**Small follow-me toy robot**

**Who it is for**
- Children from five years, at home, on smooth level tables and floors.
- Our toy brand sells it singly at about 15 euros. Children who own several want them to march together.

**What it is**
- A palm-sized, egg-shaped robot with a lit face, sounds and arms that stay where a child puts them.
- It drives after a hand, or after another robot of its kind.

**Targets**
- Size: at most 80 mm wide, 65 mm deep and 105 mm tall.
- Mass: at most 120 g with cells.
- Speed: at least 0.15 m/s on fresh cells.
- Stopping: within 30 mm, without falling over.
- Following: a hand 100 mm ahead, or another robot 300 mm ahead. The leader must be visible from the whole half circle behind it. Up to seven in a line.
- Starting: one press. A slap on the same spot must not break it.
- Supply: replaceable AAA cells (IEC LR03, 10.5 x 44.5 mm at most), 3 V nominal, 1.4 W at most, 1.5 hours of play.

**Safety**
- EN 71-1 and EN 62115.
- The cells can be reached only with a tool. With the cover off, no small piece except the cells may come loose.
- It still works after drops of 0.85 m onto a hard floor.

**Making and cost**
- 200,000 a year.
- Factory cost: 5 euros, without cells.
- Made under contract by a toy moulder that assembles by hand.
- No mould may need more than two side cores.
- Nothing on the line may be aimed or adjusted by eye.

---

**What the brief comes down to**

I plan for 105 g, a weight of 1.03 N. The hard cases are a stop that doesn't topple a tall egg, 44.5 mm cells in a body under 65 mm deep, and infrared light that must leave and enter the head without leaking inside it. Dimensions are from the floor and the body's vertical axis.

**Standing, driving and stopping**

1. *Two driven wheels and a tail roller.* Balancing on two wheels needs a motion sensor and fast control, which the 5 euros don't allow. Four wheels scrub in turns. Two wheels steer by their speed difference. The tail is a 9 x 1.8 mm acetal roller, narrow and hard so that it slides sideways.

2. *Cells upright in the back.* Behind the wheel arches, a cell lying across has its far side 21.5 mm from the axis. Even a 65 mm body with 1.4 mm walls is only 2 x √(31.1² - 21.5²) = 45 mm wide there, which leaves no room for contacts. Between the wheels sits the drive. Upright, the cells fit a body 55 mm deep and load the tail.

3. *Axle 3.7 mm ahead of the body's axis.* I estimate the centre of mass 6.3 mm behind the axle and 34 mm high. The tail stays down up to 9.81 x 6.3 / 34 = 1.8 m/s². With the axle on the body's axis the lever is 2.6 mm and the limit 0.75 m/s², below the 1 m/s² I plan for stopping.

4. *The motors coast; they never brake.* From 0.2 m/s at 1 m/s² the robot needs 0.2² / 2 = 20 mm. That is the speed at the motors' rated load of 0.15 A. Cruising takes far less, and at 6 ohm they could reach up to 0.2 x 3 / (3 - 0.15 x 6) = 0.29 m/s, which needs 0.29² / 2 = 42 mm. So the controller must cap the speed at 0.2 m/s: between pulses it reads the voltage that each coasting motor generates, and holds it to 3 - 0.15 x 6 = 2.1 V. Rolling resistance alone gives only 0.05 / 0.105 = 0.48 m/s² and 42 mm; drag in motors and gears must supply the rest, against the rotors' inertia. The controller must take at least 0.2 s between standstill and full speed, either way.

**The gear train**

5. *Three spur stages: 9:36, 9:36 and 9:45, or 80:1.* A worm could lock the wheels when power is cut and throw the robot on its face. Two spur stages need a wheel of about 81 teeth. At module 0.3 its tip radius is 12.4 mm, so on an axle 13 mm up it leaves 0.6 mm for case and clearance. Ready-made gearmotors take too much of the factory cost, so I buy bare motors and mould the gears.

6. *Speed and torque.* 12,000 rpm / 80 = 150 rpm, and a 26 mm wheel then runs at 0.20 m/s.
   - Need: (0.105 N to accelerate + about 0.05 N rolling) / 2 x 13 mm = 1 mN m a wheel, plus the rotor's own inertia.
   - Available: 0.12 mN m x 80 x 0.9³ = 7 mN m.
   - Each tyre carries about 0.39 N and slips near 0.39 x 0.8 x 13 = 4 mN m.
   - The driver limits a held motor to 0.17 A. At 6 ohm that is 0.17 W in a 0.4 W motor.

7. *One closed drive unit.* An acetal frame and two identical covers hold both trains, with the motors at the top. Compound gears are nylon on fixed 1 mm steel pins. Output gears are acetal on 2 mm steel axles. A headed collar on each axle stops the gear and backs the axle while the hub is pressed on. The hub seat steps down to 1.8 mm, so its knurl passes the cover's bearing.

**Seeing and being seen**

8. *A dark ring as the window.* Separate windows mean more pieces and more holes in the polished skin. One neck band of infrared-passing polycarbonate serves two receivers and two rear beacon lamps. Each beacon lights 60° to either side and points 45° off straight back, so together they cover 210°. One such lamp covers only 120°.

9. *Aim comes from the mouldings.* Two forward emitters lie in closed black wells, which keep their light from the receivers. The beacon lamps lie in saddles on the sensor carrier. All four are soldered while these seats hold them. The face is set by mouldings too. A rib on each of the lens's two ears meets a screw boss in the dome; without these ribs the lens could turn 5° either way. The light box's round cup would turn freely, so a key on it enters a slot in the dome's collar.

10. *One round board, 46 mm across, level just above the neck.* The body is full of cells and drive. Two screws from below clamp carrier, board, lens and dome.

**A button that can be slapped**

11. *The antenna on the crown is the button.* It stands 3.7 mm behind the axle, between wheels and roller, so a press doesn't tip the robot. The switch clicks after 0.25 mm. After 0.7 mm the antenna's flange meets a cup cemented into the dome. A rubber buffer takes the 0.45 mm between: at about 12 N/mm the switch sees 5 to 6 N, and the dome takes the rest.

**Closing the egg**

12. *A front and a rear shell, parted through the shoulders.* The seam traps the arms, and the front half needs no side core. A top and bottom split would cut across the upright battery bay. The front shell's upper bosses pass through lugs on the head, so the body screws lock the head too. Rubber pads hold the arms' pose.

13. *Battery door with two tongues and a captive M2 screw.* The screw's 1.5 mm waist slides in a washer that its thread can't slip back through.

**Making**

At 200,000 a year, moulds pay for themselves. Most draft is 0.6°, and most walls are 1.2 to 1.4 mm.
- ABS, injection moulded: shells, door, badge, dome, light box, antenna, carrier, arms, hubs. Screw bosses are cored.
- Polycarbonate, moulded: lens and neck band, for light.
- Nylon, moulded: motor pinions, compound gears, emitter hood.
- Acetal, moulded: gear frame, covers, output gears, tail roller.
- TPE, moulded: tyres, arm pads, button buffer.
- C10C steel, cold headed and nickel plated: axles and roller pin.
- Strip, stamped: two stainless spring contacts and one steel link, all nickel plated.
- FR4 board, etched and populated.
- Bought: motors, capacitors, gear pins, speaker, switches, infrared parts, connectors, eight 2 mm tapping screws, and the door's screw, washer and nut.

**Leads**

Nine leads, the plugged ones 50 to 80 mm long, end at a slide switch and three plugs of 2, 4 and 3 poles. Each plug fits one socket only. No lead crosses a moving joint.

**Assembly and service**

1. Press pinions on motors and output gears on axles; load and close the gear case; press on the wheels.
2. Fit antenna, buffer, lens and light box in the dome.
3. Lay hood and lamps in the carrier; add board, solder, add band and dome, and screw the head together.
4. Fit badge and speaker to the front shell.
5. Fit contacts, nut, switch and roller to the rear shell, then drive unit, pads and arms.
6. Plug in the leads with the head lying beside the body, snap the head on, add the front shell and drive four screws from behind.
7. Insert cells and close the door.

The owner opens only the door. Four screws open the body for repair.

**Check against the brief**

- Size: met, 71 x 55 x 94 mm over arms and antenna, against 80 x 65 x 105 mm.
- Mass: met by estimate, 105 g against 120 g.
- Arms that stay: to be tested; a pad squeezed by 0.5 mm grips each.
- Speed: 0.15 m/s met by estimate. In play, at 0.09 A a motor, with 0.75 ohm in cells and fuse and 1.2 ohm in the driver, the motors generate 3 - 0.3 x 0.75 - 0.09 x (6 + 1.2) = 2.1 V, or 0.20 m/s.
- Stop in 30 mm without a fall: not shown, since the 20 mm rests on an assumed 1 m/s²; to be tested. The controller's cap is to hold the start to 0.2 m/s, and must come down nearer to 0.15 m/s if the robot still coasts further than 30 mm.
- Half circle behind: met in angle, 210°.
- Following distances and seven in line: to be tested.
- One press: met once the slide switch in the back is on. Slap: to be tested.
- Supply: AAA and 3 V met, with two cells in series and 0.4 mm above the longest. Power not met on fresh cells, by estimate: (2 x 0.17 + 0.08 + 0.04) A x 3 V = 1.38 W is just under 1.4 W, but fresh cells near 1.6 V bring up to 1.47 W. The driver's current limit must come down.
- 1.5 hours: to be tested; 0.3 A of play takes 0.45 Ah, all above the 1.13 V a cell that the receivers need. If cells fall short, that current must drop.
- Tool access and captive screw: met; a screw shuts the door, and its 2 mm thread can't slip through a 1.6 mm bore. EN 71-1, EN 62115, loose pieces and drops: to be tested.
- Two side cores at most: met. The rear shell takes two, below for the door's tongues and beside for the roller's pin.
- Nothing aimed by eye: met. Moulded seats aim the four infrared lamps, three holes in the board set each receiver, and moulded keys set the face lens and the light box.
- 200,000 a year: served by moulded, headed and stamped pieces.
- Factory cost: not costed; pieces, bought parts and hand work must be priced against 5 euros before release. Moulded gears, bare motors and a single board serve it.

Weak spots:
- A shorted motor or an unramped reversal topples the robot, so stability depends on the controller's software. That isn't in the model yet, and this stays open until it ramps every change of speed and never shorts a motor.
- Ground clearance is 1.8 mm, which rules out carpet.
- There are no encoders, so a straight run depends on matched motors.
- The beacon shines in the receivers' own room, so the two must take turns.
- The shortest cells get only about 0.7 N of contact force, by estimate. Also open: if contact breaks in driving, the leaf must be reshaped.

design.py (build123d, millimetres) builds the pieces and their assembly, and ends with product, the parts list, where each made piece names the folder of its shop programs. Its other words: bodies: what moves as one, the first standing still; joins: how the copies of a body hold; joints: a tree, each at 0 in the pose drawn; holds_by: the pair that keeps a setting, or hand, or load; stops: copies that meet at the end of a range; couples: gears, screws, belts and cables; rolls: how it runs on the floor; cables: drawn only; order: each copy with the way it comes from, and how far; show: about six seconds of the product at work; along: threaded on before the wire is fixed; yearly: how many are made in a year; spec: the ratings, loads, sizes and flows of such a product; drives: what moves each axis. Part 1 of 2:

FILE: design.py
"""Follow-me droid: an egg-shaped toy robot on two driven wheels and a tail roller."""

from functools import cache
from math import acos, atan2, cos, hypot, pi, radians, sin, tan

from build123d import *


# ---- mouldings
WALL = 1.4
RIB = 1.2
DRAFT = 0.6
BOSS_D, PILOT_D, CLEAR_D = 4.0, 1.6, 2.3  # for 2 mm tapping screws
PEG_D = 1.6  # locating pegs
LIGHT_PRESS, KNURL_PRESS = 0.01, 0.03  # of a plain pin that is shut in at both ends, and of a knurled shaft
PLAY, GEAR_PLAY = 0.12, 0.06  # of running and sliding fits, and of those that set the gears' centres
LEAD_IN = 0.3
WELL_D, TUBE_D = 4.2, 6.4  # a screw head's well and the tube round it

# ---- head
DOME = ((27.15, 51.5), 92.7, ((48, 26), (22, 52), (58, 4.5)))  # where the profile starts (radius, height), its heading, and its arcs (radius, angle)
RIM_Z = 53.5
FACE_FOCUS_Z, FACE_AHEAD = 60, 20  # the window flares from this point on the axis through an outline so far ahead
FACE = ((0.9, 21.1), (5.6, 26.6), (11.2, 29.6), (19, 29.8), (26, 24.6), (29.1, 15.8), (27.4, 7.2), (19.7, 2.2), (10, -0.3), (0, -1))  # across, up
FACE_EDGE_R = 0.8
LENS_ANGLE, LENS_TOP_R, LENS_RIB_R = 61, 11.5, 18.5
HEAD_SCREW_X, HEAD_SCREW_Y, HEAD_PILOT_L = 19, -6.2, 13
BALL_D, BALL_Z = 6.3, 90.4
FOOT_D, FOOT_Z = 8, 84.9
STALK_D, STALK_NECK_D, STALK_NECK_Z = 5.8, 4.2, 88
FLANGE_D, FLANGE_Z, PLUNGER_D, ANTENNA_BORE_D = 9.8, 81.6, 5, 2.5
BUTTON_TRAVEL, BUTTON_STOP, BUTTON_PLAY = 0.25, 0.7, 0.35  # the tact switch's stroke, and the room below and above the antenna's flange
BUFFER_D, BUFFER_H, BUFFER_SHANK_L = 4, 2.5, 2
COLLAR_Z, SHELF_Z = FLANGE_Z + BUTTON_PLAY, FLANGE_Z - RIB - BUTTON_STOP
CUP_D, CUP_WALL, CUP_KEY_W = 12.3, 1, 2  # the cup round that flange, and the key that sets its heading
REFLECTOR = ((-12.6, -10.6), (-8, -6), (8, -6), (12.6, -10.6))  # the light box's wall in plan
REFLECTOR_LEAN, REFLECTOR_LIFT, GABLE_Z = (0, 0.016, 1), 0.3, 70

# ---- neck
DECK_Z = 48.6  # underside of the sensor carrier
BAND_Z = DECK_Z + RIB
BAND_TOP_R, BAND_FOOT_R, BAND_INNER_R = 26.9, 25.6, 24
SPIGOT_R, SPIGOT_INNER_R, SPIGOT_Z = 25.35, 24.3, 54.7
BRIDGE_X = 9.9
PORT_INNER_X, PORT_Z, PORT_TOP_Z, PORT_RIM = 4.7, 49.7, 52.7, 0.7
HOOD_Y, HOOD_T, HOOD_BACK_Y, LAMP_WELL_W, LAMP_WELL_Z = -21.6, 1.1, -12.4, 5.7, 48.8
NECK_R = 22.3  # the body's top opening
PILOTS, PILOT_ARC = (20, 137, 215, 302), 23  # where the carrier's four pilots start, and how far they run, in degrees
LUG_W, LUG_T, LUG_DROP, BARB_W, BARB_Y = 6.6, 1.6, 5.2, 4.6, 0.55

# ---- board and what is soldered to it
BOARD_D, BOARD_T, BOARD_Z = 46, 1.0, 56.5
BOARD_TOP = BOARD_Z + BOARD_T
LEAD_PITCH, LEAD_HOLE_D = 2.54, 0.9
EMITTER_Z, BEACON_Z = 51.4, 51.75  # forward in the ports' openings, rearward in the middle of the band
LAMP_D, LAMP_FLANGE_D, LAMP_FLANGE_AT, LAMP_FLANGE_T = 3, 3.8, 1.2, 1
EMITTERS = ((-7.4, -13.9, -90), (7.4, -13.9, -90))  # x, y, heading
BEACONS = ((-15.4, 7.2, 135), (15.4, 7.2, 45))  # each lights 60 degrees to either side: 210 in all, and both are seen from straight behind
RECEIVERS = ((-13.8, -13.8, -135), (13.8, -13.8, -45))
SOCKETS = {"supply": (0, 6, 2), "motors": (0, -9, 4), "speaker": (9.5, -3, 3)}  # x, y, poles: each plug fits one socket only
LOOP_Z, SPEAKER_LOOP_Z, MOTOR_LOOP_Z = 46.4, 44.9, (39.3, 43.8)  # where the leads lie slack
SOCKET_PITCH, SOCKET_HOLE_D, SOCKET_H, PLUG_OUT = 1.5, 0.73, 4.5, 1.0  # JST ZH
TACT_LEGS, TACT_HOLE_D, TACT_BODY_H, TACT_H = (6.5, 4.5), 1.1, 3.5, 13  # 6 x 6 tact switch
PLUNGER_Z = BOARD_TOP + TACT_H + BUFFER_H

# ---- body
BELLY = ((5, 1), 15, ((27, 55.5), (68, 28)))  # as DOME
BOTTOM_Z = 1.8
SHOULDER_SLOPE, SHOULDER_EDGE_R = 20, 0.8
FACET = ((27.8, 47.4), (25.8, 42), (25.8, 33), (27.2, 26))  # the flat under each arm: x, z
FACET_DRAFT = 5
BADGE_D, BADGE_Z, BADGE_T, BADGE_GAP, BADGE_EDGE_R = 30, 27.2, 1.2, 0.4, 0.5
LYRE_R, LYRE_Z, LYRE_W, LYRE_NECK_X, LYRE_NECK_Z, LYRE_TOP_Z, LYRE_RUN_OUT = 10.5, 26.4, 1.7, 8, 35.2, 36.8, 0.8
BADGE_PEGS_Z = (23, 37)
SPEAKER_D, SPEAKER_Y, SPEAKER_Z = 20, -20.9, 31
UPPER_SCREW_X, UPPER_SCREW_Z, UPPER_BOSS_Y = 17.4, 42.2, 1
LOWER_SCREW_X, LOWER_SCREW_Z, LOWER_BOSS_Y = 9.4, 7.9, 7.5
SHELL_SCREW_L, BOSS_STEP, BOSS_CORE_L = 20, 10, 19.4  # each boss is cored down to the skin, in two steps
SHELL_SCREWS = [(s * x, y, z) for x, y, z in ((UPPER_SCREW_X, UPPER_BOSS_Y, UPPER_SCREW_Z), (LOWER_SCREW_X, LOWER_BOSS_Y, LOWER_SCREW_Z)) for s in (1, -1)]

# ---- battery bay for two IEC LR03 (AAA) cells, 10.5 x 44.5 at most
KEEL_X, KEEL_Z, KEEL_TOP_Z, KEEL_CORNER_R, BACK_R = 15.1, 2, 35, 2, 26.3
CELL_X, CELL_Y, CELL_D, CELL_L, CELL_L_MAX, CELL_PIP_MIN = 7.8, 16.2, 10.5, 44.3, 44.5, 0.8
BAY_X, BAY_Y, BAY_FLOOR_Z, BAY_TOP_Z, BAY_TOP_R = 13.2, 11, 3.7, 53.4, 22.6
BAY_WALL_Y = BAY_Y - WALL
CRADLES_Z = (16, 35)
STRIP_T, LINK_T = 0.2, 0.3
FINGER_W, FINGER_L, FINGER_R, LINK_L, LINK_W, LINK_R = 5, 8.8, 2, 22.6, 2.4, 0.5  # the link between the cells' lower ends
PIP_D, PIP_H = 1.6, 0.6  # its pips reach a negative end that is 4.3 across and sunk by 0.5
CELL_Z = BAY_FLOOR_Z + LINK_T + PIP_H
RAMP_W, RAMP_Y, RAMP_L = 3, BAY_WALL_Y + FINGER_L + 0.1, 3  # lifts a cell over the finger's end
CELL_STOP_GAP, CELL_STOP_X, CELL_STOP_Y = 0.4, 3.45, 17.6  # above the longest cell; from the cell's axis; where the stops end
LEAF_W, LEAF_TAB_W, LEAF_TAB_L, LEAF_ROOT_Y = 6, 3.6, 3.8, 3.6  # the sprung upper contacts
LEAF_TIP_W, LEAF_TAPER = 2.4, (3, 9.4)  # the heel is narrower than a negative end
LEAF_EYE_D, LEAF_EYE_Y, LEAF_FULCRUM = 1.2, -2.6, 2
LEAF_BARB = ((0, -0.35), (0.1, -0.35), (0, -1.1))  # out from the tab's edge, and from its root
LEAF_FLAT, LEAF_R, LEAF_LEGS = 2.6, 1.2, ((7.4, -4), (2.8, -24), (5.8, 33))  # length and slope of arm, heel and lip
LEAF_PRELOAD = 9  # degrees further than it sits: 0.7 N on a cell of 43.3, 2.4 N on one of 44.5, 900 MPa at the stops; free, the lip's tip is 0.5 above the longest cell
NOSE_W, NOSE_Z, NOSE_TOP_Z = 6.6, 48.6, 52
DOOR_SCREW_Z, DOOR_SEAT_Y, DOOR_GAP = 43, 22.6, 0.15
DOOR_SCREW_L, DOOR_THREAD_L, DOOR_WAIST_D = 16, 3, 1.5  # captive: it slides 11 in its washer
WASHER_D, WASHER_BORE_D, WASHER_T = 4, 1.6, 0.8
DOOR_LIP_R = 23.4
NUT_AF, NUT_H = 4, 1.6  # ISO 4032 M2
TONGUE_X, TONGUE_W, TONGUE_Y = 7, 4, 22
ROLLER_D, ROLLER_W, ROLLER_Y, FORK_X = 9, 1.8, 22.2, 2.35
ROLLER_PIN_D, ROLLER_PIN_L, ROLLER_PIN_POINT, ROLLER_KNURL_L, ROLLER_PRESS = 1.5, 4.2, 0.2, 1.2, 0.02
SWITCH_X, SWITCH_Y, SWITCH_Z, SWITCH_BODY, SWITCH_THROW, KNOB_L = -18.3, 15, 33.9, (3.7, 3.6, 8.6), 2, 6  # SS12D00 slide switch; its knob stands 1 proud of the skin

# ---- arms
ARM_Z = 38.5
SPOON_W, SPOON_L, SPOON_H, SPOON_X, SPOON_DROP, SPOON_LEAN = 16, 28.4, 4.6, 30.2, 5.3, 11.5
SPOON_EDGE_R = 0.6
STUB_D, STUB_X, DIMPLE_D, DIMPLE_X, DIMPLE_HOLE_D = 9, 25.9, 6, 31.9, 2.4
ARM_NECK_D, ARM_HEAD_D, ARM_HEAD_X, ARM_HEAD_T, ARM_PLAY = 6, 8.4, 23.9, 1.6, 0.2
PAD_Y, PAD_T, PAD_W, PAD_L, PAD_SQUEEZE = 1.4, 1.4, 2.6, 3.6, 0.5  # the rubber pad on the end of the arm's head
PAD_SHANK_D, PAD_SHANK_L = 1.3, 2.5
PAD_X = ARM_HEAD_X - ARM_HEAD_T + PAD_SQUEEZE - PAD_T / 2

# ---- wheels
WHEEL_D, TYRE_W, WHEEL_X = 26, 7, 22
AXLE_Y, AXLE_Z = -3.7, WHEEL_D / 2  # 6.3 ahead of the centre of mass: the tail stays down on a slope of 10 degrees, or braked at up to 1.8 m/s2
SPEED_CAP = 0.2  # the most that the controller allows, in m/s: a coasting motor then generates 2.1 V
RAMP_SECONDS = 0.2  # the least that the controller takes between standstill and full speed, either way: 1 m/s2 and 20 mm
HUB_D, HUB_INNER_Z, HUB_CROWN_Z = 17.8, -4.1, 4.1
SEAT_D, SEAT_W, TYRE_STRETCH, KEY_W, KEY_H = 15.4, 4.8, 0.3, 1.6, 0.8
ARCH_R, ARCH_X, ARCH_ROOF_Z = 14.3, 17.25, 27.8

# ---- drive unit, in its own frame: z along the axle, y up
MODULE, PINION_TEETH, WHEEL_TEETH, OUTPUT_TEETH = 0.3, 9, 36, 45
PRESSURE_ANGLE, SHIFT, THINNING = 20, 0.3, 0.02  # contact ratio 1.25 with all play taken up
NYLON_THINNING = 0.05  # of the compound gear's wheel, which swells in room air
STAGE = MODULE * (PINION_TEETH + WHEEL_TEETH) / 2
LAST_STAGE = MODULE * (PINION_TEETH + OUTPUT_TEETH) / 2
FIRST_ANGLE, MOTOR_ANGLE = 125, 104.5
SECOND_AT = (0, LAST_STAGE)
FIRST_AT = (STAGE * cos(radians(FIRST_ANGLE)), LAST_STAGE + STAGE * sin(radians(FIRST_ANGLE)))
MOTOR_AT = (FIRST_AT[0] + STAGE * cos(radians(MOTOR_ANGLE)), FIRST_AT[1] + STAGE * sin(radians(MOTOR_ANGLE)))
GEAR_W, PINION_L, MOTOR_PINION_L = 1.8, 2.4, 2.2
OUTPUT_Z, SECOND_Z, FIRST_Z, MOTOR_PINION_Z = 3.75, 6.1, 8.3, 8.2  # where each wheel's inner face lies
OUTPUT_HUB_D, OUTPUT_HUB_Z = 4, 2.1
FLOAT = 0.1  # at each end of a gear
OUTPUT_GATE_R, GATE_GROOVE_W, PINION_ROOM_D, GATE_RELIEF = 3.6, 2, 4, 0.4  # the cover is relieved where the gates of output gear and motor pinion pass
MOTOR_D, MOTOR_FLATS, MOTOR_L, SHAFT_D, TAG_X, TAG_L = 10, 8, 15, 1, 3.3, 2.5  # size M20
PINION_BORE_D = SHAFT_D - KNURL_PRESS
PIN_D, PIN_L, PIN_Z, PIN_ROOM = 1, 10, 1.7, 0.35  # ISO 2338: up to 0.25 longer
AXLE_D, AXLE_L, AXLE_START, AXLE_POINT = 2, 23.8, 0.2, 0.25
HUB_SEAT_D, HUB_SEAT_Z, HUB_SEAT_CONE = 1.8, WHEEL_X + HUB_INNER_Z, 0.3  # the axle's end is stepped down, so that its knurl passes the gear cover's bore
FRAME_Z, LID_Z, AXLE_BOSS_D, AXLE_BOSS_Z = 5.8, 10.6, 4.7, 17.2
AXLE_COLLAR_D, AXLE_COLLAR_T = 3.2, 0.6
AXLE_COLLAR_Z = FRAME_Z - FLOAT - AXLE_COLLAR_T
CASE_SIDE = ((4.8, 13.7, 6), (8.2, 21.9, 2.6))  # circles that the case's inside is drawn round: x, y, radius
OUTPUT_ROOM_R, SECOND_ROOM_R = 7.3, 6
CASE_SCREW_X, CASE_SCREW_Y, CASE_BOSS_Z, CASE_PEG_X, CASE_PEG_Y = 6, 27.9, 13.6, 8.3, 4
CRUSH_RIB_D, CRUSH, CRUSH_RIB_X = 1, 0.04, 1.8  # the ribs that centre a motor in its sleeve
LINK_KEEPER_X, NUT_KEEPER_X = BAY_WALL_Y - LINK_W - 0.5 - AXLE_Y, BAY_WALL_Y - NUT_H - 0.4 - AXLE_Y
KEEPERS = (((4.5, -6.5), (8, -9.5), (LINK_KEEPER_X, -9.5), (LINK_KEEPER_X, -7.5), (7.5, -2.5)), ((7.5, 24.5), (NUT_KEEPER_X, 26.5), (NUT_KEEPER_X, 28.7), (7.5, 28.7)))

X, Y, Z = Vector(1, 0, 0), Vector(0, 1, 0), Vector(0, 0, 1)


def slope(angle):
    return tan(radians(angle))


def pin(start, way, d, length, draft=DRAFT):
    """A round boss or hole, d across at start, that widens by its draft along way."""
    base = Plane(start, z_dir=way)
    return Solid.make_cone(d / 2, d / 2 + length * slope(draft), length, base) if draft else Solid.make_cylinder(d / 2, length, base)


def prism(corners, y0, y1, draft=DRAFT):
    """A convex outline (x, z) at y0 that widens by its draft toward y1."""
    start = Wire.make_polygon([(x, y0, z) for x, z in corners])
    end = (start.offset_2d(abs(y1 - y0) * slope(draft), Kind.INTERSECTION) if draft else start).moved(Pos(Y=y1 - y0))
    return Solid.make_loft([start, end], ruled=True)


def block(x0, x1, z0, z1, y0, y1, draft=DRAFT):
    """A rib or pocket along y."""
    return prism([(x0, z0), (x1, z0), (x1, z1), (x0, z1)], y0, y1, draft)


def profile(curve, inset):
    """The area between the axis and a rising chain of tangent arcs, moved into the material by inset."""
    start, heading, arcs = curve
    way = X.rotate(Axis.Z, heading)
    first = here = Vector(*start) + way.rotate(Axis.Z, 90) * inset
    with BuildSketch() as area:
        with BuildLine():
            for radius, angle in arcs:
                arc = JernArc(here, way, radius - inset, angle)
                here, way = arc @ 1, arc % 1
            Polyline(here, (0, here.Y), (0, first.Y), first)
        make_face()
    return area.sketch


def hull(circles, grow, z):
    """The outline at height z round circles (x, y, radius), given anticlockwise."""
    turns = [atan2(b[1] - a[1], b[0] - a[0]) - acos((a[2] - b[2]) / hypot(b[0] - a[0], b[1] - a[1])) for a, b in zip(circles, circles[1:] + circles[:1])]
    on = lambda c, t: Vector(c[0] + (c[2] + grow) * cos(t), c[1] + (c[2] + grow) * sin(t), z)
    edges = []
    for k, circle in enumerate(circles):
        enter, leave = turns[k - 1], turns[k]
        edges.append(Edge.make_three_point_arc(on(circle, enter), on(circle, enter + (leave - enter) % (2 * pi) / 2), on(circle, leave)))
        edges.append(Edge.make_line(on(circle, leave), on(circles[(k + 1) % len(circles)], leave)))
    return Wire(edges)


def tub(circles, grow, z0, z1, draft=DRAFT):
    """That outline drawn from z0 to z1, narrowing by its draft."""
    return Solid.make_loft([hull(circles, grow, z0), hull(circles, grow - abs(z1 - z0) * slope(draft), z1)], ruled=True)


# ================================================================ head
@cache
def skull(inset=0.0):
    """The head's solid shape, inset from its skin."""
    with BuildPart() as head:
        with BuildSketch(Plane.XZ):
            add(profile(DOME, inset))
        revolve(axis=Axis.Z)
    return head.part.rotate(Axis.Z, 90)


@cache
def face_flare(grow=0.0):
    """The flaring shape that opens the face window."""
    points = [Vector(x, -FACE_AHEAD, FACE_FOCUS_Z + up) for x, up in (*FACE, *((-x, up) for x, up in FACE[-2::-1]))]
    brow = Edge.make_spline(points)
    outline = Wire([brow, Edge.make_tangent_arc(brow @ 1, brow % 1, brow @ 0)])
    if grow:
        outline = outline.offset_2d(grow)
    return Solid.make_loft([outline.scale(f, about=(0, 0, FACE_FOCUS_Z)) for f in (0.3, 1.8)], ruled=True)


def make_head_dome():
    with BuildPart() as dome:
        add(skull())
        add(face_flare(), mode=Mode.SUBTRACT)
        fillet(dome.edges(Select.LAST).filter_by(lambda e: (e @ 0.5).Y < -5 and skull().shell().distance_to(e @ 0.5) < 0.01 and face_flare().shell().distance_to(e @ 0.5) < 0.01), FACE_EDGE_R)
        add(skull(WALL), mode=Mode.SUBTRACT)
        split(bisect_by=Plane.XY.offset(RIM_Z))
        # screw bosses and the antenna's collar
        for side in (1, -1):
            tip = (side * HEAD_SCREW_X, HEAD_SCREW_Y, BOARD_TOP + RIB)
            add(pin(tip, Z, BOSS_D, 20) & skull(WALL / 2))
            add(pin(tip, Z, PILOT_D, HEAD_PILOT_L, -DRAFT), mode=Mode.SUBTRACT)
        mouth = (0, 0, SHELF_Z + 0.2)
        add(pin(mouth, Z, CUP_D + PLAY + 2 * CUP_WALL, 5) & skull(WALL / 2))
        add([pin((0, 0, COLLAR_Z), -Z, CUP_D + PLAY, 3), pin(mouth, Z, CUP_D + PLAY + 2 * LEAD_IN, LEAD_IN, -45), pin((0, 0, COLLAR_Z), Z, FOOT_D + 0.4, 4, 0), cup_key(PLAY)], mode=Mode.SUBTRACT)
    return dome.part


def lens_sector(inset=0.0):
    """The sector of the head that the lens fills; its ends have draft."""
    reach = 40
    def outline(z, by):
        tip = -by / sin(radians(LENS_ANGLE))
        x, y = reach * sin(radians(LENS_ANGLE)), tip - reach * cos(radians(LENS_ANGLE))
        return Wire.make_polygon([(0, tip, z), (-x, y, z), (-x, tip - reach, z), (x, tip - reach, z), (x, y, z)])
    return Solid.make_loft([outline(BOARD_TOP, inset), outline(FOOT_Z, inset + (FOOT_Z - BOARD_TOP) * slope(1.5 * DRAFT if inset else DRAFT))], ruled=True)


def make_face_lens():
    """Translucent, and lit from behind."""
    with BuildPart() as lens:
        add(skull(WALL + PLAY) & lens_sector())
        add([skull(WALL + RIB) & lens_sector(RIB), pin((0, 0, BOARD_TOP), Z, 2 * LENS_TOP_R, 30, 0)], mode=Mode.SUBTRACT)
        add(skull(WALL + RIB) & pin((0, 0, BOARD_TOP), Z, 2 * LENS_RIB_R, 30, -1), mode=Mode.SUBTRACT)
        # ears that the head screws clamp
        with BuildSketch(Plane.XY.offset(BOARD_TOP)):
            for side in (1, -1):
                boss, rib = Vector(side * HEAD_SCREW_X, HEAD_SCREW_Y), Vector(side * 21.2 * sin(radians(LENS_ANGLE)), -21.2 * cos(radians(LENS_ANGLE)))
                with Locations(boss):
                    Circle(2.3)
                Polygon(boss + X * 2.3, boss - X * 2.3, rib - X * 2 - Y * (0.7 - side * 1.1), rib + X * 2 - Y * (0.7 + side * 1.1), align=None)
                with Locations(boss):
                    Circle(CLEAR_D / 2, mode=Mode.SUBTRACT)
        extrude(amount=RIB, dir=Z)
        # ribs on the ears, which meet the dome's bosses and set the lens's heading
        with BuildSketch(Plane.XY.offset(BOARD_TOP + RIB - 0.1)):
            with Locations([(side * HEAD_SCREW_X, HEAD_SCREW_Y - BOSS_D / 2 - 0.1) for side in (1, -1)]):
                Rectangle(RIB, 2.9, align=(Align.CENTER, Align.MAX))
        extrude(amount=1.6, taper=DRAFT)
    return lens.part


def reflector_gable():
    """The light box's height, seen from the front: it follows the lens."""
    return prism([(-15, BOARD_TOP), (15, BOARD_TOP), (15, GABLE_Z), (6.5, SHELF_Z), (-6.5, SHELF_Z), (-15, GABLE_Z)], -15, 10, 0)


def cup_key(play=0.0):
    """The key that sets the light box's heading, or its slot in the dome's collar."""
    with BuildPart() as key:
        with BuildSketch(Plane.XY.offset(SHELF_Z - WALL)):
            with Locations((0, CUP_D / 2)):
                Rectangle(CUP_KEY_W + play, 2 * CUP_WALL + 0.6)
        extrude(amount=COLLAR_Z - SHELF_Z + WALL - 0.8 + play, taper=DRAFT)
    return key.part


def make_light_box():
    """A white reflector behind the face. Its cup, cemented into the dome, guides the antenna and stops it, so that a blow goes into the dome."""
    with BuildPart() as box:
        with BuildSketch(Plane.XY.offset(BOARD_TOP + REFLECTOR_LIFT)):
            with BuildLine():
                offset(Polyline(*REFLECTOR), WALL / 2, kind=Kind.ARC)
            make_face()
        extrude(amount=25, dir=REFLECTOR_LEAN)
        add(reflector_gable(), mode=Mode.INTERSECT)
        add([pin((0, 0, COLLAR_Z), -Z, CUP_D, COLLAR_Z - SHELF_Z + WALL), cup_key()])
        add([pin((0, 0, SHELF_Z), Z, CUP_D - 2 * CUP_WALL, 3), pin((0, 0, SHELF_Z), -Z, PLUNGER_D + 0.5, WALL, 0)], mode=Mode.SUBTRACT)
    return box.part


def make_antenna():
    """The start button: a plunger on the tact switch."""
    neck_r = STALK_NECK_D / 2
    with BuildPart() as antenna:
        with BuildSketch(Plane.XZ) as section:
            Polygon((0, PLUNGER_Z), (PLUNGER_D / 2 - 0.3, PLUNGER_Z), (PLUNGER_D / 2, PLUNGER_Z + 0.3), (PLUNGER_D / 2, FLANGE_Z - RIB - 0.05), (FLANGE_D / 2, FLANGE_Z - RIB), (FLANGE_D / 2, FLANGE_Z - 0.02),
                    (FOOT_D / 2, FLANGE_Z), (FOOT_D / 2, FOOT_Z - 0.1), (STALK_D / 2, FOOT_Z), (neck_r, STALK_NECK_Z), (0, STALK_NECK_Z), align=None)
            fillet(section.vertices().filter_by(lambda v: abs(v.Y - FOOT_Z + 0.1) < 0.01), 0.4)
        revolve(axis=Axis.Z)
        with Locations((0, 0, BALL_Z)):
            Sphere(BALL_D / 2)
        add(antenna_core(), mode=Mode.SUBTRACT)
    return antenna.part


def antenna_core():
    """The bore that keeps the ball from sinking."""
    return pin((0, 0, PLUNGER_Z), Z, ANTENNA_BORE_D, BALL_Z + 0.8 - PLUNGER_Z, -DRAFT)


def make_button_buffer():
    """Between antenna and tact switch. At about 12 N/mm it gives the switch 6 N when the antenna is on its stop."""
    with BuildPart() as buffer:
        add([pin((0, 0, BUFFER_H), -Z, BUFFER_D, BUFFER_H, 0), pin((0, 0, BUFFER_H), Z, ANTENNA_BORE_D + 0.1, BUFFER_SHANK_L, 0)])
        chamfer(buffer.edges().group_by(Axis.Z)[-1], LEAD_IN)
    return buffer.part


# ================================================================ neck
@cache
def collar():
    """The full ring that neck band and sensor bridge share."""
    with BuildPart() as ring:
        with BuildSketch(Plane.YZ):
            Polygon((BAND_INNER_R, BAND_Z), (BAND_FOOT_R, BAND_Z), (BAND_TOP_R - 0.02, RIM_Z - 0.5), (BAND_TOP_R, RIM_Z), (SPIGOT_R, RIM_Z), (SPIGOT_R, SPIGOT_Z - 0.3), (SPIGOT_R - 0.2, SPIGOT_Z), (SPIGOT_INNER_R, SPIGOT_Z), align=None)
        revolve(axis=Axis.Z)
    return ring.part


def bridge_room(play=0.0):
    """The bridge's width across the front of the collar."""
    x, lean = BRIDGE_X + play, 5 * slope(1)
    return prism([(-x - lean, BAND_Z - 1), (x + lean, BAND_Z - 1), (x, SPIGOT_Z + 1), (-x, SPIGOT_Z + 1)], -15, -30, 0)


def make_neck_band():
    """Dark, but clear to infrared."""
    with BuildPart() as band:
        add(collar())
        add(bridge_room(0.1), mode=Mode.SUBTRACT)
    return band.part


def port_outline(side, inset, y, outer_x=BRIDGE_X + 0.05):
    """A quarter-round emitter port, as seen from the front."""
    outer_x -= inset
    x0, z0, z1 = PORT_INNER_X + inset, PORT_Z + inset, PORT_TOP_Z - inset
    with BuildSketch(Plane.XZ.offset(-y)) as port:
        with BuildLine():
            arc = TangentArc((side * (PORT_INNER_X + 3.2), z1), (side * x0, z0), tangent=(-side, 0))
            Polyline(arc @ 1, (side * outer_x, z0), (side * outer_x, z1), arc @ 0)
        make_face()
    return port.sketch.face()


def port_notch(side):
    return Solid.extrude(port_outline(side, 0, HOOD_Y + HOOD_T, BRIDGE_X + 0.5), -Y * 11.5)


def port_taper(side, back_inset, front_inset, back_y):
    return Solid.make_loft([port_outline(side, inset, y).outer_wire() for inset, y in ((back_inset, back_y), (front_inset, -BAND_TOP_R))], ruled=True)


def port_opening(side):
    return port_taper(side, PORT_RIM + 0.16, PORT_RIM + 0.08, HOOD_Y + HOOD_T)


def lug_hole(side):
    x, mouth_y = side * UPPER_SCREW_X, -0.05 - LUG_T
    return pin((x, 0, UPPER_SCREW_Z), -Y, BOSS_D + 0.25, LUG_T, 0) + pin((x, mouth_y + LEAD_IN + 0.1, UPPER_SCREW_Z), -Y, BOSS_D + 0.25, LEAD_IN + 0.1, 45)


def barb_window(side):
    """The way through the deck for the steel that forms a barb's catch."""
    with BuildPart() as window:
        with BuildSketch(Plane.XY.offset(UPPER_SCREW_Z - TUBE_D / 2 - 0.05)):
            with Locations((side * UPPER_SCREW_X, -0.2)):
                Rectangle(BARB_W + 0.2, 1.2, align=(Align.CENTER, Align.MIN))
        extrude(amount=12, taper=-DRAFT)
    return window.part


def beacon_saddle():
    """Sets the height and heading of a beacon lamp, which looks along +x, while it is soldered."""
    with BuildPart() as saddle:
        for x, width, top in ((LAMP_FLANGE_AT + LAMP_FLANGE_T + 0.75, LAMP_D + 2.1, BEACON_Z + 0.6), (LAMP_FLANGE_AT - 0.75, LAMP_D + 0.4, BEACON_Z - 0.3)):
            with BuildSketch(Plane.XY.offset(BAND_Z)):
                with Locations((x, 0)):
                    Rectangle(RIB, width)
            extrude(amount=top - BAND_Z, taper=DRAFT)
        with BuildSketch(Plane.YZ.offset(LAMP_FLANGE_AT + LAMP_FLANGE_T)):
            with Locations((0, BEACON_Z + 1)):
                SlotCenterToCenter(2, LAMP_D + 0.1, rotation=90)
        extrude(amount=2, mode=Mode.SUBTRACT)
    return saddle.part


def make_sensor_carrier():
    """The head's floor, with the bridge between the two ports."""
    with BuildPart() as carrier:
        with BuildSketch(Plane.YZ):
            Polygon((0, DECK_Z), (BAND_FOOT_R - 0.15, DECK_Z), (BAND_FOOT_R, BAND_Z), (0, BAND_Z), align=None)
        revolve(axis=Axis.Z)
        add(collar() & bridge_room())
        add([port_notch(side) for side in (1, -1)], mode=Mode.SUBTRACT)
        # way for the leads, the top of the battery bay, the cells and the hood's wells
        with BuildSketch(Plane.XY.offset(DECK_Z)):
            with Locations((0, BAY_WALL_Y - 0.4)):
                Rectangle(2 * (BAY_X + WALL + 0.4), 20, align=(Align.CENTER, Align.MIN))
            Circle(BAY_TOP_R + 0.15, mode=Mode.INTERSECT)
            Rectangle(2 * (BAY_X + DOOR_GAP), 30, align=(Align.CENTER, Align.MIN))
            RectangleRounded(27, 24, 3)
            with Locations([(x, HOOD_Y + 0.35) for x, _, _ in EMITTERS]):
                Rectangle(LAMP_WELL_W + 0.4, 11, align=(Align.CENTER, Align.MIN))
        extrude(amount=RIB, mode=Mode.SUBTRACT)
        # pilots in the body's opening, and the beacon's saddles
        for start in PILOTS:
            with BuildSketch(Plane.XZ.rotated((0, 0, start))):
                Polygon((NECK_R - 1.3, DECK_Z), (NECK_R - 1.2, DECK_Z - 1.6), (NECK_R - 0.4, DECK_Z - 1.6), (NECK_R - 0.1, DECK_Z - 1), (NECK_R - 0.1, DECK_Z), align=None)
            revolve(axis=Axis.Z, revolution_arc=PILOT_ARC)
        add([Pos(x, y) * Rot(Z=heading) * beacon_saddle() for x, y, heading in BEACONS])
        for side in (1, -1):
            # post for board and dome
            x, y = side * HEAD_SCREW_X, HEAD_SCREW_Y
            add(pin((x, y, BOARD_Z), -Z, TUBE_D, BOARD_Z - BAND_Z))
            add([pin((x, y, BOARD_Z - RIB), -Z, WELL_D, 10), pin((x, y, BOARD_Z), -Z, CLEAR_D, 2, 0)], mode=Mode.SUBTRACT)
            # lug that the shell's upper boss passes through
            x, foot = side * UPPER_SCREW_X, UPPER_SCREW_Z - LUG_DROP
            with BuildSketch(Plane.XY.offset(DECK_Z)):
                with Locations((x, -0.05 - LUG_T / 2)):
                    Rectangle(LUG_W + 0.2, LUG_T)
            extrude(amount=foot - DECK_Z, taper=DRAFT)
            # its barb snaps under the rear shell's screw tube, and holds the head until the body is closed
            with BuildSketch(Plane.YZ.offset(x)):
                Polygon((-0.3, foot), (BARB_Y, foot + 1.5), (BARB_Y, foot + 2.5), (-0.3, foot + 2.5), align=None)
            extrude(amount=BARB_W / 2, both=True)
            add([barb_window(side), lug_hole(side)], mode=Mode.SUBTRACT)
    return carrier.part


def lamp_pocket(x, y):
    """The room for a forward lamp: it is laid in from above, on a round floor that sets its height."""
    step_y = y - LAMP_FLANGE_AT - LAMP_FLANGE_T - 0.15
    with BuildPart() as pocket:
        for d, back_y, front_y in ((LAMP_FLANGE_D + 0.1, y + 0.55, step_y), (LAMP_D + 0.1, step_y, HOOD_Y + HOOD_T)):
            add(pin((x, back_y, EMITTER_Z), -Y, d, back_y - front_y, 0))
            with BuildSketch(Plane.XY.offset(EMITTER_Z)):
                with Locations((x, front_y)):
                    Rectangle(d, back_y - front_y, align=(Align.CENTER, Align.MIN))
            extrude(amount=BOARD_Z - EMITTER_Z + 0.5, taper=-DRAFT)
    return pocket.part


def make_emitter_hood():
    """The two black ports. Behind each a well, shut on top by the board's copper, keeps the lamp's light from the receivers."""
    with BuildPart() as hood:
        add([port_taper(side, 0.04, 0.11, HOOD_Y + 0.5) for side in (1, -1)])
        add(Solid.make_cone(BAND_FOOT_R - 0.3, BAND_TOP_R, RIM_Z - PORT_Z, Plane.XY.offset(PORT_Z)), mode=Mode.INTERSECT)
        add(block(-BRIDGE_X - 0.1, BRIDGE_X + 0.1, BAND_Z + 0.05, BOARD_Z + 1, HOOD_Y, HOOD_Y + HOOD_T, 0))
        for x, y, _ in EMITTERS:
            add(block(x - LAMP_WELL_W / 2, x + LAMP_WELL_W / 2, LAMP_WELL_Z, BOARD_Z + 1, HOOD_BACK_Y, HOOD_Y + 0.5))
            add(lamp_pocket(x, y), mode=Mode.SUBTRACT)
        split(bisect_by=Plane.XY.offset(BOARD_Z), keep=Keep.BOTTOM)
        add([port_opening(1), port_opening(-1)], mode=Mode.SUBTRACT)
    return hood.part


# ================================================================ body
@cache
def egg(inset=0.0):
    """The rear half of the body's solid shape, inset from its skin."""
    top = DECK_Z - inset / cos(radians(SHOULDER_SLOPE))
    with BuildPart() as half:
        with BuildSketch(Plane.XZ) as section:
            add(profile(BELLY, inset))
            Polygon((NECK_R - 3, top + 3 * slope(SHOULDER_SLOPE)), (NECK_R + 8, top - 8 * slope(SHOULDER_SLOPE)), (NECK_R + 8, 60), (-1, 60), (-1, top + 3 * slope(SHOULDER_SLOPE)), align=None, mode=Mode.SUBTRACT)
            if not inset:
                fillet(section.vertices().sort_by(Axis.X)[-1], SHOULDER_EDGE_R)
        revolve(axis=Axis.Z, revolution_arc=180)
        split(bisect_by=Plane((0, 0, BOTTOM_Z + inset), z_dir=(0, -slope(1), 1)))
        for side in (1, -1):
            with BuildSketch(Plane.XZ.offset(1)):
                with BuildLine():
                    a, b, c, d = [(side * (x - inset + slope(FACET_DRAFT)), z) for x, z in FACET]
                    TangentArc(b, a, tangent=(0, 1))
                    Line(b, c)
                    TangentArc(c, d, tangent=(0, -1))
                    Polyline(d, (side * 32, d[1]), (side * 32, a[1]), a)
                make_face()
            extrude(amount=22, dir=(-side * slope(FACET_DRAFT), 1, 0), mode=Mode.SUBTRACT)
    return half.part


@cache
def keel(inset=0.0, way=1, length=30, taper=1):
    """The battery box, which runs straight down the back."""
    with BuildPart() as box:
        with BuildSketch(Plane.XZ):
            with Locations((0, (KEEL_Z + KEEL_TOP_Z) / 2)):
                RectangleRounded(2 * (KEEL_X - inset), KEEL_TOP_Z - KEEL_Z - 2 * inset, KEEL_CORNER_R + 0.6 - inset)
        extrude(amount=-way * length, taper=taper)
        add(pin((0, 0, 0), Z, 2 * (BACK_R - inset), 50, 0).rotate(Axis.Z, -90 * way), mode=Mode.INTERSECT)
    return box.part


@cache
def trunk(way, inset=0.0):
    """The front (way -1) or rear (way 1) half of the body as a solid."""
    return egg(inset) + keel(inset) if way > 0 else egg(inset).rotate(Axis.Z, 180)


def arch_slab(way, side, x0, x1, top):
    """A wall along y beside a wheel, thicker toward the skin."""
    return block(side * x0, side * x1, 0, top, 0, way * 28)


def wheel_arch(way, side):
    """The room that a wheel takes out of the shell."""
    with BuildPart() as arch:
        with BuildSketch(Plane.YZ):
            with Locations((AXLE_Y, AXLE_Z)):
                Circle(ARCH_R)
                if way < 0:
                    Rectangle(-AXLE_Y, 2 * ARCH_R, align=(Align.MIN, Align.CENTER))
        extrude(amount=side * 60)
        add(arch_slab(way, side, -ARCH_X, ARCH_X, 40).moved(Pos(Z=-5)), mode=Mode.SUBTRACT)
        split(bisect_by=Plane.XZ, keep=Keep.TOP if way < 0 else Keep.BOTTOM)
    return arch.part


def arm_seat(side):
    return pin((side * (ARM_HEAD_X - 0.5), 0, ARM_Z), X * side, ARM_NECK_D + ARM_PLAY, 40, 0)


def pad_holder(side):
    """A rib that holds a friction pad against the end of the arm's head, and a socket for the pad's shank. It is tied to the screw tube."""
    back_x, half_w, mouth_y = PAD_X - PAD_T / 2, PAD_W / 2 - 0.1, PAD_Y - 0.4
    with BuildPart() as holder:
        add(block(side * (back_x - 0.9), side * (ARM_HEAD_X - ARM_HEAD_T - 0.2), ARM_Z - half_w - 1, ARM_Z + half_w + 1, mouth_y, 20))
        add(block(side * (UPPER_SCREW_X + 1.5), side * (back_x - 0.3), ARM_Z + half_w, UPPER_SCREW_Z - 0.6, mouth_y + 0.2, 20))
        add(block(side * back_x, side * (back_x + PAD_T), ARM_Z - half_w, ARM_Z + half_w, PAD_Y + PAD_L, 0), mode=Mode.SUBTRACT)
        add(block(side * back_x, side * STUB_X, ARM_Z - half_w - 0.1, ARM_Z + half_w + 0.1, PAD_Y + PAD_L, 20))
        add(trunk(1, WALL / 2), mode=Mode.INTERSECT)
        add(pin((side * PAD_X, PAD_Y + PAD_L, ARM_Z), Y, PAD_SHANK_D - 0.05, PAD_SHANK_L + 1, -DRAFT), mode=Mode.SUBTRACT)
    return holder.part


@cache
def half_shell(way):
    """What front and rear shell share: skin, wheel arches and arm seats."""
    core = trunk(way, WALL / 2)
    with BuildPart() as shell:
        add(trunk(way))
        add([trunk(way, WALL), pin((0, 0, DECK_Z - 4), Z, 2 * NECK_R, 12, 0)], mode=Mode.SUBTRACT)
        for side in (1, -1):
            add(arch_slab(way, side, ARCH_X - RIB, ARCH_X, ARCH_ROOF_Z + RIB) & core)
            add(block(side * (ARCH_X - RIB), side * 30, ARCH_ROOF_Z, ARCH_ROOF_Z + RIB, 0, way * 28) & core)
            add([wheel_arch(way, side), arm_seat(side)], mode=Mode.SUBTRACT)
    return shell.part


def lyre(width, top_z, foot_angle=None):
    """The lyre-shaped groove of the badge, or only its two horns, down to foot_angle."""
    knee = 28
    on = lambda angle, side: Vector(side * LYRE_R * cos(radians(angle)), -15, LYRE_Z + LYRE_R * sin(radians(angle)))
    def horn(side):
        neck = Vector(side * LYRE_NECK_X, -15, LYRE_NECK_Z)
        return [Edge.make_tangent_arc(on(knee, side), Vector(-side * sin(radians(knee)), 0, cos(radians(knee))), neck), Edge.make_line(neck, (side * (LYRE_NECK_X - 0.1), -15, top_z))]
    if foot_angle is None:
        paths = [[*horn(1), Edge.make_three_point_arc(on(knee, 1), on(-90, 1), on(knee, -1)), *horn(-1)]]
    else:
        paths = [[horn(side)[0], Edge.make_three_point_arc(on(knee, side), on((knee + foot_angle) / 2, side), on(foot_angle, side))] for side in (1, -1)]
    return [Solid.extrude(Face(Wire(path).offset_2d(width / 2)), -Y * 15) for path in paths]


def badge_disc(d):
    return pin((0, -12, BADGE_Z), -Y, d, 20, 0)


def badge_rim(piece, d):
    """The edges round the badge's axis, d across, that lie in the skin."""
    return piece.edges().filter_by(lambda e: e.geom_type != GeomType.LINE and abs(hypot((e @ 0.5).X, (e @ 0.5).Z - BADGE_Z) - d / 2) < 0.01 and (e @ 0.5).Y < -13
                                   and trunk(-1).shell().distance_to(e @ 0.5) < 0.1)


def run_out(side, grow=0.0):
    """Where a horn of the groove runs out through the badge's rim."""
    x, half = side * (LYRE_NECK_X - 0.1), LYRE_W / 2 + 0.05 + grow
    return block(x - half, x + half, LYRE_TOP_Z - 0.3, BADGE_Z + BADGE_D / 2, -15, -30, 0)


def make_front_shell():
    core, recess_d = trunk(-1, WALL / 2), BADGE_D + 2 * BADGE_GAP
    backing = trunk(-1, BADGE_T + RIB / 2)
    with BuildPart() as shell:
        add(half_shell(-1))
        add(keel(0, -1, WALL, 35) - trunk(-1, WALL / 2))
        add((badge_disc(recess_d + 2 * RIB) & core) - trunk(-1, BADGE_T + RIB))
        add(badge_disc(recess_d) - trunk(-1, BADGE_T), mode=Mode.SUBTRACT)
        fillet(badge_rim(shell, recess_d), BADGE_EDGE_R)
        add([run_out(side, RIB + PLAY) & badge_disc(BADGE_D + PLAY) for side in (1, -1)], mode=Mode.SUBTRACT)  # for the badge's straps
        # speaker seat, and two posts that hold the drive unit upright
        centre = Vector(0, SPEAKER_Y + 1.8, SPEAKER_Z)
        add((pin(centre, -Y, SPEAKER_D + 0.1 + 2 * RIB, 10) - pin(centre, -Y, SPEAKER_D + 0.2, 10, -DRAFT)) & backing)
        for angle in (0, 120, 240):
            pad = block(-1.5, 1.5, SPEAKER_Z + SPEAKER_D / 2 - 1, SPEAKER_Z + SPEAKER_D / 2 + 0.5, SPEAKER_Y, -28)
            add(pad.rotate(Axis(centre, Y), angle) & backing)
        for side in (1, -1):
            add(block(side * (SPEAKER_D / 2 + 0.3), side * (SPEAKER_D / 2 + 1.7), SPEAKER_Z - 3.5, SPEAKER_Z - 1, AXLE_Y - 12.2, -28) & backing)
            # slot for the axle's boss
            with BuildSketch(Plane.YZ.offset(side * (ARCH_X - 2))):
                with Locations((0, AXLE_Z)):
                    SlotCenterToCenter(-2 * AXLE_Y, AXLE_BOSS_D + 0.15)
            extrude(amount=side * 3, mode=Mode.SUBTRACT)
        add(lyre(1.1, LYRE_NECK_Z + 0.6, 24), mode=Mode.SUBTRACT)
        add([pin((0, -20, z), -Y, PEG_D + 0.15, 10, 0) for z in BADGE_PEGS_Z], mode=Mode.SUBTRACT)
        # the rib that backs the power switch
        x0, x1, foot_z = SWITCH_X - 1.7, SWITCH_X - 0.7, ARCH_ROOF_Z + RIB + 0.3
        keeper = block(x0, x1, foot_z, foot_z + 3.3, SWITCH_Y - SWITCH_BODY[1] - 0.1, -28)
        add([keeper & core, keeper.split(Plane.XZ, Keep.BOTTOM), block(x0, x1, foot_z - 0.8, foot_z + 0.5, 0, -28) & core])
        # screw bosses
        for x, y, z in SHELL_SCREWS:
            boss = pin((x, y - LEAD_IN, z), -Y, BOSS_D, 32) + pin((x, y - LEAD_IN, z), Y, BOSS_D, LEAD_IN, -45)
            add([boss & core, boss.split(Plane.XZ, Keep.BOTTOM)])
            pilot = pin((x, y - BOSS_STEP, z), -Y, PILOT_D, BOSS_CORE_L - BOSS_STEP, -DRAFT)
            add([pin((x, y, z), -Y, CLEAR_D, BOSS_STEP, -DRAFT), pilot.chamfer(0.45, None, pilot.edges().sort_by(Axis.Y)[:1])], mode=Mode.SUBTRACT)
    return shell.part


def make_chest_badge():
    with BuildPart() as badge:
        add(trunk(-1, 0.05) & badge_disc(BADGE_D))
        fillet(badge_rim(badge, BADGE_D), BADGE_EDGE_R)
        add(trunk(-1, BADGE_T - 0.03), mode=Mode.SUBTRACT)
        for side in (1, -1):  # a strap under each run-out holds the middle
            add((run_out(side, RIB) & badge_disc(BADGE_D - PLAY) & trunk(-1, LYRE_RUN_OUT - 0.1)) - trunk(-1, LYRE_RUN_OUT + 0.95))
            add(run_out(side) - trunk(-1, LYRE_RUN_OUT), mode=Mode.SUBTRACT)
        add(lyre(LYRE_W, LYRE_TOP_Z), mode=Mode.SUBTRACT)
        for z in BADGE_PEGS_Z:  # locating pegs
            add((pin((0, -20, z), -Y, PEG_D, 10, 0) & trunk(-1, WALL / 2)) - trunk(-1, BADGE_T + RIB))
    return badge.part


def bay(grow=0.0):
    """The room for the cells, or that room with so much wall round it."""
    return block(-BAY_X - grow, BAY_X + grow, BAY_FLOOR_Z - min(grow, 0.6), BAY_TOP_Z + grow, BAY_Y - grow, 34)


def nose(side, grow=0.0):
    """The pocket ahead of the bay in which an upper contact is rooted."""
    return block(side * CELL_X - NOSE_W / 2 - grow, side * CELL_X + NOSE_W / 2 + grow, NOSE_Z - grow, NOSE_TOP_Z + grow, LEAF_ROOT_Y - grow, BAY_Y + 0.1 - grow / 2)


def switch_pocket(grow=0.0):
    return block(SWITCH_X - 2.2 - grow, SWITCH_X + 2.2 + grow, SWITCH_Z - 3.6 - grow, SWITCH_Z + 3.6 + grow, SWITCH_Y + RIB - grow, 30, 1)


def screw_well(x, y, z, grow=0.0, depth=None):
    """The well for a screw's head, behind a floor at y. The lower wells open into the battery bay."""
    depth = depth or (28 if z == UPPER_SCREW_Z else BAY_Y - y - RIB + grow + 0.05)
    return pin((x, y + RIB - grow, z), Y, WELL_D + 2 * grow, depth)


def tongue_slot(side):
    return block(side * TONGUE_X - TONGUE_W / 2 - 0.2, side * TONGUE_X + TONGUE_W / 2 + 0.2, -20, BAY_FLOOR_Z, TONGUE_Y - 0.4, TONGUE_Y + RIB + 0.1, 0)


def roller_pin_hole():
    """Blind in the far cheek, where the pin comes to a stop."""
    return pin((FORK_X - ROLLER_PIN_L, ROLLER_Y, ROLLER_D / 2), X, ROLLER_PIN_D - ROLLER_PRESS, 50, 0)


def roller_pin_way():
    """A notch in the bay's side, through which the roller's pin is pushed home."""
    return block(BAY_X - 1, KEEL_X + 2, BAY_FLOOR_Z, ROLLER_D / 2 + 1, ROLLER_Y - 1, 30, 0)


def leaf_slit(x):
    """The slit for an upper contact's tab: the tab bears on its floor, and the leaf on the fulcrum behind it."""
    floor = leaf_z() - STRIP_T / 2
    return block(x - LEAF_TAB_W / 2 + 0.03, x + LEAF_TAB_W / 2 - 0.03, floor, floor + STRIP_T + PLAY, LEAF_ROOT_Y - 2, LEAF_ROOT_Y + LEAF_FULCRUM - 0.9, 0)


def pip_way(x):
    """The way by which a pip of the link passes the bay's wall, as far as the ramp."""
    return block(x - RAMP_W / 2, x + RAMP_W / 2, BAY_FLOOR_Z, CELL_Z + 0.05, RAMP_Y, LOWER_BOSS_Y - 1.5)


def cell_stops(x, z):
    """A rib and a ledge beside an upper contact: in a fall the cell meets them at z, before the leaf takes a set."""
    out = 1 if x > 0 else -1
    rib = block(x - out * CELL_STOP_X, x - out * (CELL_STOP_X + RIB), z, BAY_TOP_Z + 0.5, CELL_STOP_Y, BAY_Y - 0.5)
    ledge = block(x + out * CELL_STOP_X, out * (BAY_X + 0.5), z, z + WALL, CELL_STOP_Y, BAY_Y - 0.5)
    return [stop.split(Plane((0, CELL_STOP_Y, z + 0.5), z_dir=(0, -slope(30), 1))) for stop in (rib, ledge)]


def leaf_path():
    """The upper contact's centre line, from its root rearward: y and z of each corner."""
    corners = [Vector(-LEAF_TAB_L, 0), Vector(LEAF_FLAT, 0)]
    for length, angle in LEAF_LEGS:
        corners.append(corners[-1] + X.rotate(Axis.Z, angle) * length)
    return corners


@cache
def make_spring_contact():
    """Rooted in a slit by its barbed tab, which the lead is soldered to."""
    with BuildPart() as contact:
        with BuildSketch(Plane.YZ):
            with BuildLine():
                FilletPolyline(*leaf_path(), radius=LEAF_R + STRIP_T / 2)
            trace(line_width=STRIP_T)
        extrude(amount=LEAF_W / 2, both=True)
        with BuildSketch(Plane.XY.offset(-1)):
            with Locations((0, -LEAF_TAB_L / 2)):
                Rectangle(LEAF_W + 1, LEAF_TAB_L)
                Rectangle(LEAF_TAB_W, LEAF_TAB_L, mode=Mode.SUBTRACT)
            for side in (1, -1):
                Polygon(*[(side * (LEAF_TAB_W / 2 + out), y) for out, y in LEAF_BARB[::side]], align=None, mode=Mode.SUBTRACT)
                taper = ((LEAF_W / 2, LEAF_TAPER[0]), (LEAF_W, LEAF_TAPER[0]), (LEAF_W, 20), (LEAF_TIP_W / 2, 20), (LEAF_TIP_W / 2, LEAF_TAPER[1]))
                Polygon(*[(side * x, y) for x, y in taper[::side]], align=None)
            with Locations((0, LEAF_EYE_Y)):
                Circle(LEAF_EYE_D / 2)
        extrude(amount=4, both=True, mode=Mode.SUBTRACT)
    return contact.part


def leaf_z():
    """Height of the upper contacts' roots, with their heels on the cells."""
    return CELL_Z + CELL_L - make_spring_contact().bounding_box().min.Z


def make_link_contact():
    """Joins the two cells in series."""
    with BuildPart() as link:
        with BuildSketch() as blank:
            Rectangle(LINK_L, LINK_W, align=(Align.CENTER, Align.MAX))
            with Locations((CELL_X, 0), (-CELL_X, 0)):
                Rectangle(FINGER_W, FINGER_L, align=(Align.CENTER, Align.MIN))
            fillet(blank.vertices().group_by(Axis.Y)[-1], FINGER_R)
            fillet(blank.vertices().group_by(Axis.Y)[0], LINK_R)
        extrude(amount=LINK_T)
        for x in (CELL_X, -CELL_X):
            add(pin((x, CELL_Y - BAY_WALL_Y, LINK_T + PIP_H), -Z, PIP_D, PIP_H, 45))
            add(pin((x, CELL_Y - BAY_WALL_Y, PIP_H), -Z, PIP_D, PIP_H, 45), mode=Mode.SUBTRACT)
    return link.part

def make_rear_shell():  # battery bay, switch pocket and screw wells
    core, leaf = trunk(1, WALL / 2), leaf_z()
    body_x, body_y, body_z = SWITCH_BODY
    with BuildPart() as shell:
        add(half_shell(1))
        add([bay(WALL) & core, bay(WALL) & pin((0, 0, 40), Z, 2 * BAY_TOP_R, 20, 0)])
        add([nose(side, RIB) for side in (1, -1)])
        add(block(-RIB / 2, RIB / 2, BAY_TOP_Z + RIB, BOARD_Z - 0.2, BAY_WALL_Y, 30) & pin((0, 0, 40), Z, 2 * BAY_TOP_R, 20, 0))  # backs the board under the button
        for side in (1, -1):  # the friction pad's holder, and the tongue that cradles the axle's boss and shuts it in its slot
            add(pad_holder(side))
            tongue = block(side * (ARCH_X - RIB), side * ARCH_X, AXLE_Z - AXLE_BOSS_D / 2 + 0.1, AXLE_Z + AXLE_BOSS_D / 2 - 0.1, AXLE_Y + 1.7, 0, 0)
            add(tongue - pin((0, AXLE_Y, AXLE_Z), X * side, AXLE_BOSS_D + 0.15, 20, 0))
        # screw tubes, nut boss and switch seat
        for x, y, z in SHELL_SCREWS:
            add(pin((x, y - 1, z), Y, TUBE_D, 28 if z == UPPER_SCREW_Z else BAY_Y - y) & core)
        for side in (1, -1):
            add(block(side * (BAY_X + 0.5), side * (UPPER_SCREW_X - 2), UPPER_SCREW_Z - 2.2, UPPER_SCREW_Z + 2.2, BAY_WALL_Y + 0.3, 26) & core)
        add(pin((0, BAY_WALL_Y - NUT_H - 0.2, DOOR_SCREW_Z), Y, 6.8, NUT_H + 0.5))
        add(block(SWITCH_X - body_x / 2 - WALL - 0.3, -BAY_X - 0.5, ARCH_ROOF_Z + 0.6, UPPER_SCREW_Z - 2, SWITCH_Y - 2.6, 26) & core)
        add([bay(), nose(1), nose(-1), switch_pocket()], mode=Mode.SUBTRACT)
        add(block(SWITCH_X - (body_x + PLAY) / 2, SWITCH_X + (body_x + PLAY) / 2, SWITCH_Z - (body_z + PLAY) / 2, SWITCH_Z + (body_z + PLAY) / 2, SWITCH_Y, SWITCH_Y - body_y), mode=Mode.SUBTRACT)
        add(block(SWITCH_X - 1, SWITCH_X + 1, SWITCH_Z - 2, SWITCH_Z + 2, SWITCH_Y - 0.1, SWITCH_Y + 2, 0), mode=Mode.SUBTRACT)
        # cradles, divider, door post, roller fork and the cells' stops inside the bay
        cells = [pin((side * CELL_X, CELL_Y, 0), Z, CELL_D + 0.2, 50, 0) for side in (1, -1)]
        for z in CRADLES_Z:
            add(block(-BAY_X - 0.5, BAY_X + 0.5, z - RIB / 2, z + RIB / 2, CELL_Y - 2.2, BAY_Y - 0.5) - cells)
        add(block(-RIB / 2, RIB / 2, ROLLER_D + 1, DOOR_SCREW_Z, CELL_Y + 1, BAY_Y - 0.5))
        add(pin((0, DOOR_SEAT_Y - WASHER_T, DOOR_SCREW_Z), -Y, 4.6, DOOR_SEAT_Y - WASHER_T - BAY_Y + 0.5))
        for side in (1, -1):
            add(block(side * (ROLLER_W / 2 + 0.2), side * FORK_X, KEEL_Z + 1, ROLLER_D / 2 + 4, ROLLER_Y + 2.6, BAY_Y - 0.5))
        stop_z = CELL_Z + CELL_L_MAX + CELL_STOP_GAP  # the cell that stands pip up is stopped by its shoulder
        add([*cell_stops(CELL_X, stop_z), *cell_stops(-CELL_X, stop_z - CELL_PIP_MIN)])
        add(block(-ROLLER_W / 2 - 0.1, ROLLER_W / 2 + 0.1, 0, ROLLER_D, ROLLER_Y - ROLLER_D / 2 - 0.6, 30), mode=Mode.SUBTRACT)
        add([roller_pin_hole(), roller_pin_way(), tongue_slot(1), tongue_slot(-1)], mode=Mode.SUBTRACT)
        # holes for the screws, the nut and the contacts
        for x, y, z in SHELL_SCREWS:
            add([screw_well(x, y, z), pin((x, y, z), -Y, BOSS_D + 0.15, 1.1, 5), pin((x, y, z), Y, CLEAR_D, 2, 0)], mode=Mode.SUBTRACT)
        add(pin((0, BAY_WALL_Y, DOOR_SCREW_Z), Y, CLEAR_D - 0.1, DOOR_SEAT_Y - BAY_WALL_Y), mode=Mode.SUBTRACT)
        with BuildSketch(Plane.XZ.offset(-BAY_WALL_Y)):
            with Locations((0, DOOR_SCREW_Z)):
                RegularPolygon((NUT_AF - 0.04) / 2, 6, major_radius=False)
        extrude(amount=3, mode=Mode.SUBTRACT)
        for x in (CELL_X, -CELL_X):
            with BuildSketch(Plane.YZ.offset(x)):  # the finger's bed, and the ramp behind its end
                crest_z, under_z = BAY_FLOOR_Z + LINK_T + 0.05, BAY_FLOOR_Z - 0.3
                Polygon((BAY_Y - 0.1, under_z), (RAMP_Y + RAMP_L, under_z), (RAMP_Y + RAMP_L, under_z + 0.1), (RAMP_Y, crest_z), (RAMP_Y, BAY_FLOOR_Z), (BAY_Y - 0.1, BAY_FLOOR_Z), align=None)
            extrude(amount=RAMP_W / 2, both=True)
            add([block(x - FINGER_W / 2 + 0.03, x + FINGER_W / 2 - 0.03, BAY_FLOOR_Z, BAY_FLOOR_Z + LINK_T + PLAY, BAY_WALL_Y - 0.1, BAY_Y + 0.1, 0), pip_way(x)], mode=Mode.SUBTRACT)
            add(block(x - NOSE_W / 2 - 0.3, x + NOSE_W / 2 + 0.3, leaf + STRIP_T / 2, NOSE_TOP_Z + 0.2, LEAF_ROOT_Y - 0.1, LEAF_ROOT_Y + LEAF_FULCRUM, 0))
            add(leaf_slit(x), mode=Mode.SUBTRACT)
    return shell.part


def make_battery_door():
    """Two tongues below, one captive screw above."""
    core, foot_z = trunk(1, WALL / 2), BAY_FLOOR_Z + 0.05
    with BuildPart() as door:
        add(trunk(1) & block(-BAY_X + 0.05, BAY_X - 0.05, foot_z, BAY_TOP_Z, 15, 30, 0))
        add([egg(WALL), pin((0, 0, 0), Z, 2 * (BACK_R - WALL), KEEL_TOP_Z, 0), pin((0, 0, 40), Z, 2 * DOOR_LIP_R, 20, 0)], mode=Mode.SUBTRACT)
        add(block(-FORK_X - DOOR_GAP, FORK_X + DOOR_GAP, 0, ROLLER_D + 1, 15, 30, 0), mode=Mode.SUBTRACT)
        for z in CRADLES_Z:
            add(block(-BAY_X + 2, BAY_X - 2, z - 0.55, z + 0.55, CELL_Y + CELL_D / 2 + 0.1, 30) & core)
        for x in (TONGUE_X, -TONGUE_X):
            add(block(x - TONGUE_W / 2, x + TONGUE_W / 2, KEEL_Z + 0.5, foot_z + RIB, TONGUE_Y, TONGUE_Y + RIB, 0))
            add(block(x - TONGUE_W / 2, x + TONGUE_W / 2, foot_z, foot_z + RIB, TONGUE_Y, 30, 0) & core)
        # the lip that shuts the cells' way under the neck band
        lip = pin((0, 0, DECK_Z - 1.4), Z, 2 * (DOOR_LIP_R + WALL), BAND_Z - DECK_Z + 1.15, 0) - pin((0, 0, 40), Z, 2 * DOOR_LIP_R, 20, 0)
        add(lip & block(-BAY_X + 0.05, BAY_X - 0.05, 40, BAY_TOP_Z, 15, 30, 0))
        # the screw's well, and the seat of its retaining washer
        add(pin((0, DOOR_SEAT_Y - WASHER_T + 0.1, DOOR_SCREW_Z), Y, TUBE_D + 0.2, 8) & core)
        add(pin((0, DOOR_SEAT_Y, DOOR_SCREW_Z), -Y, WASHER_D - KNURL_PRESS, WASHER_T, 0), mode=Mode.SUBTRACT)
        add([pin((0, DOOR_SEAT_Y + RIB, DOOR_SCREW_Z), Y, WELL_D + 0.2, 8, 1), pin((0, DOOR_SEAT_Y, DOOR_SCREW_Z), Y, CLEAR_D - 0.1, 2, 0)], mode=Mode.SUBTRACT)
    return door.part
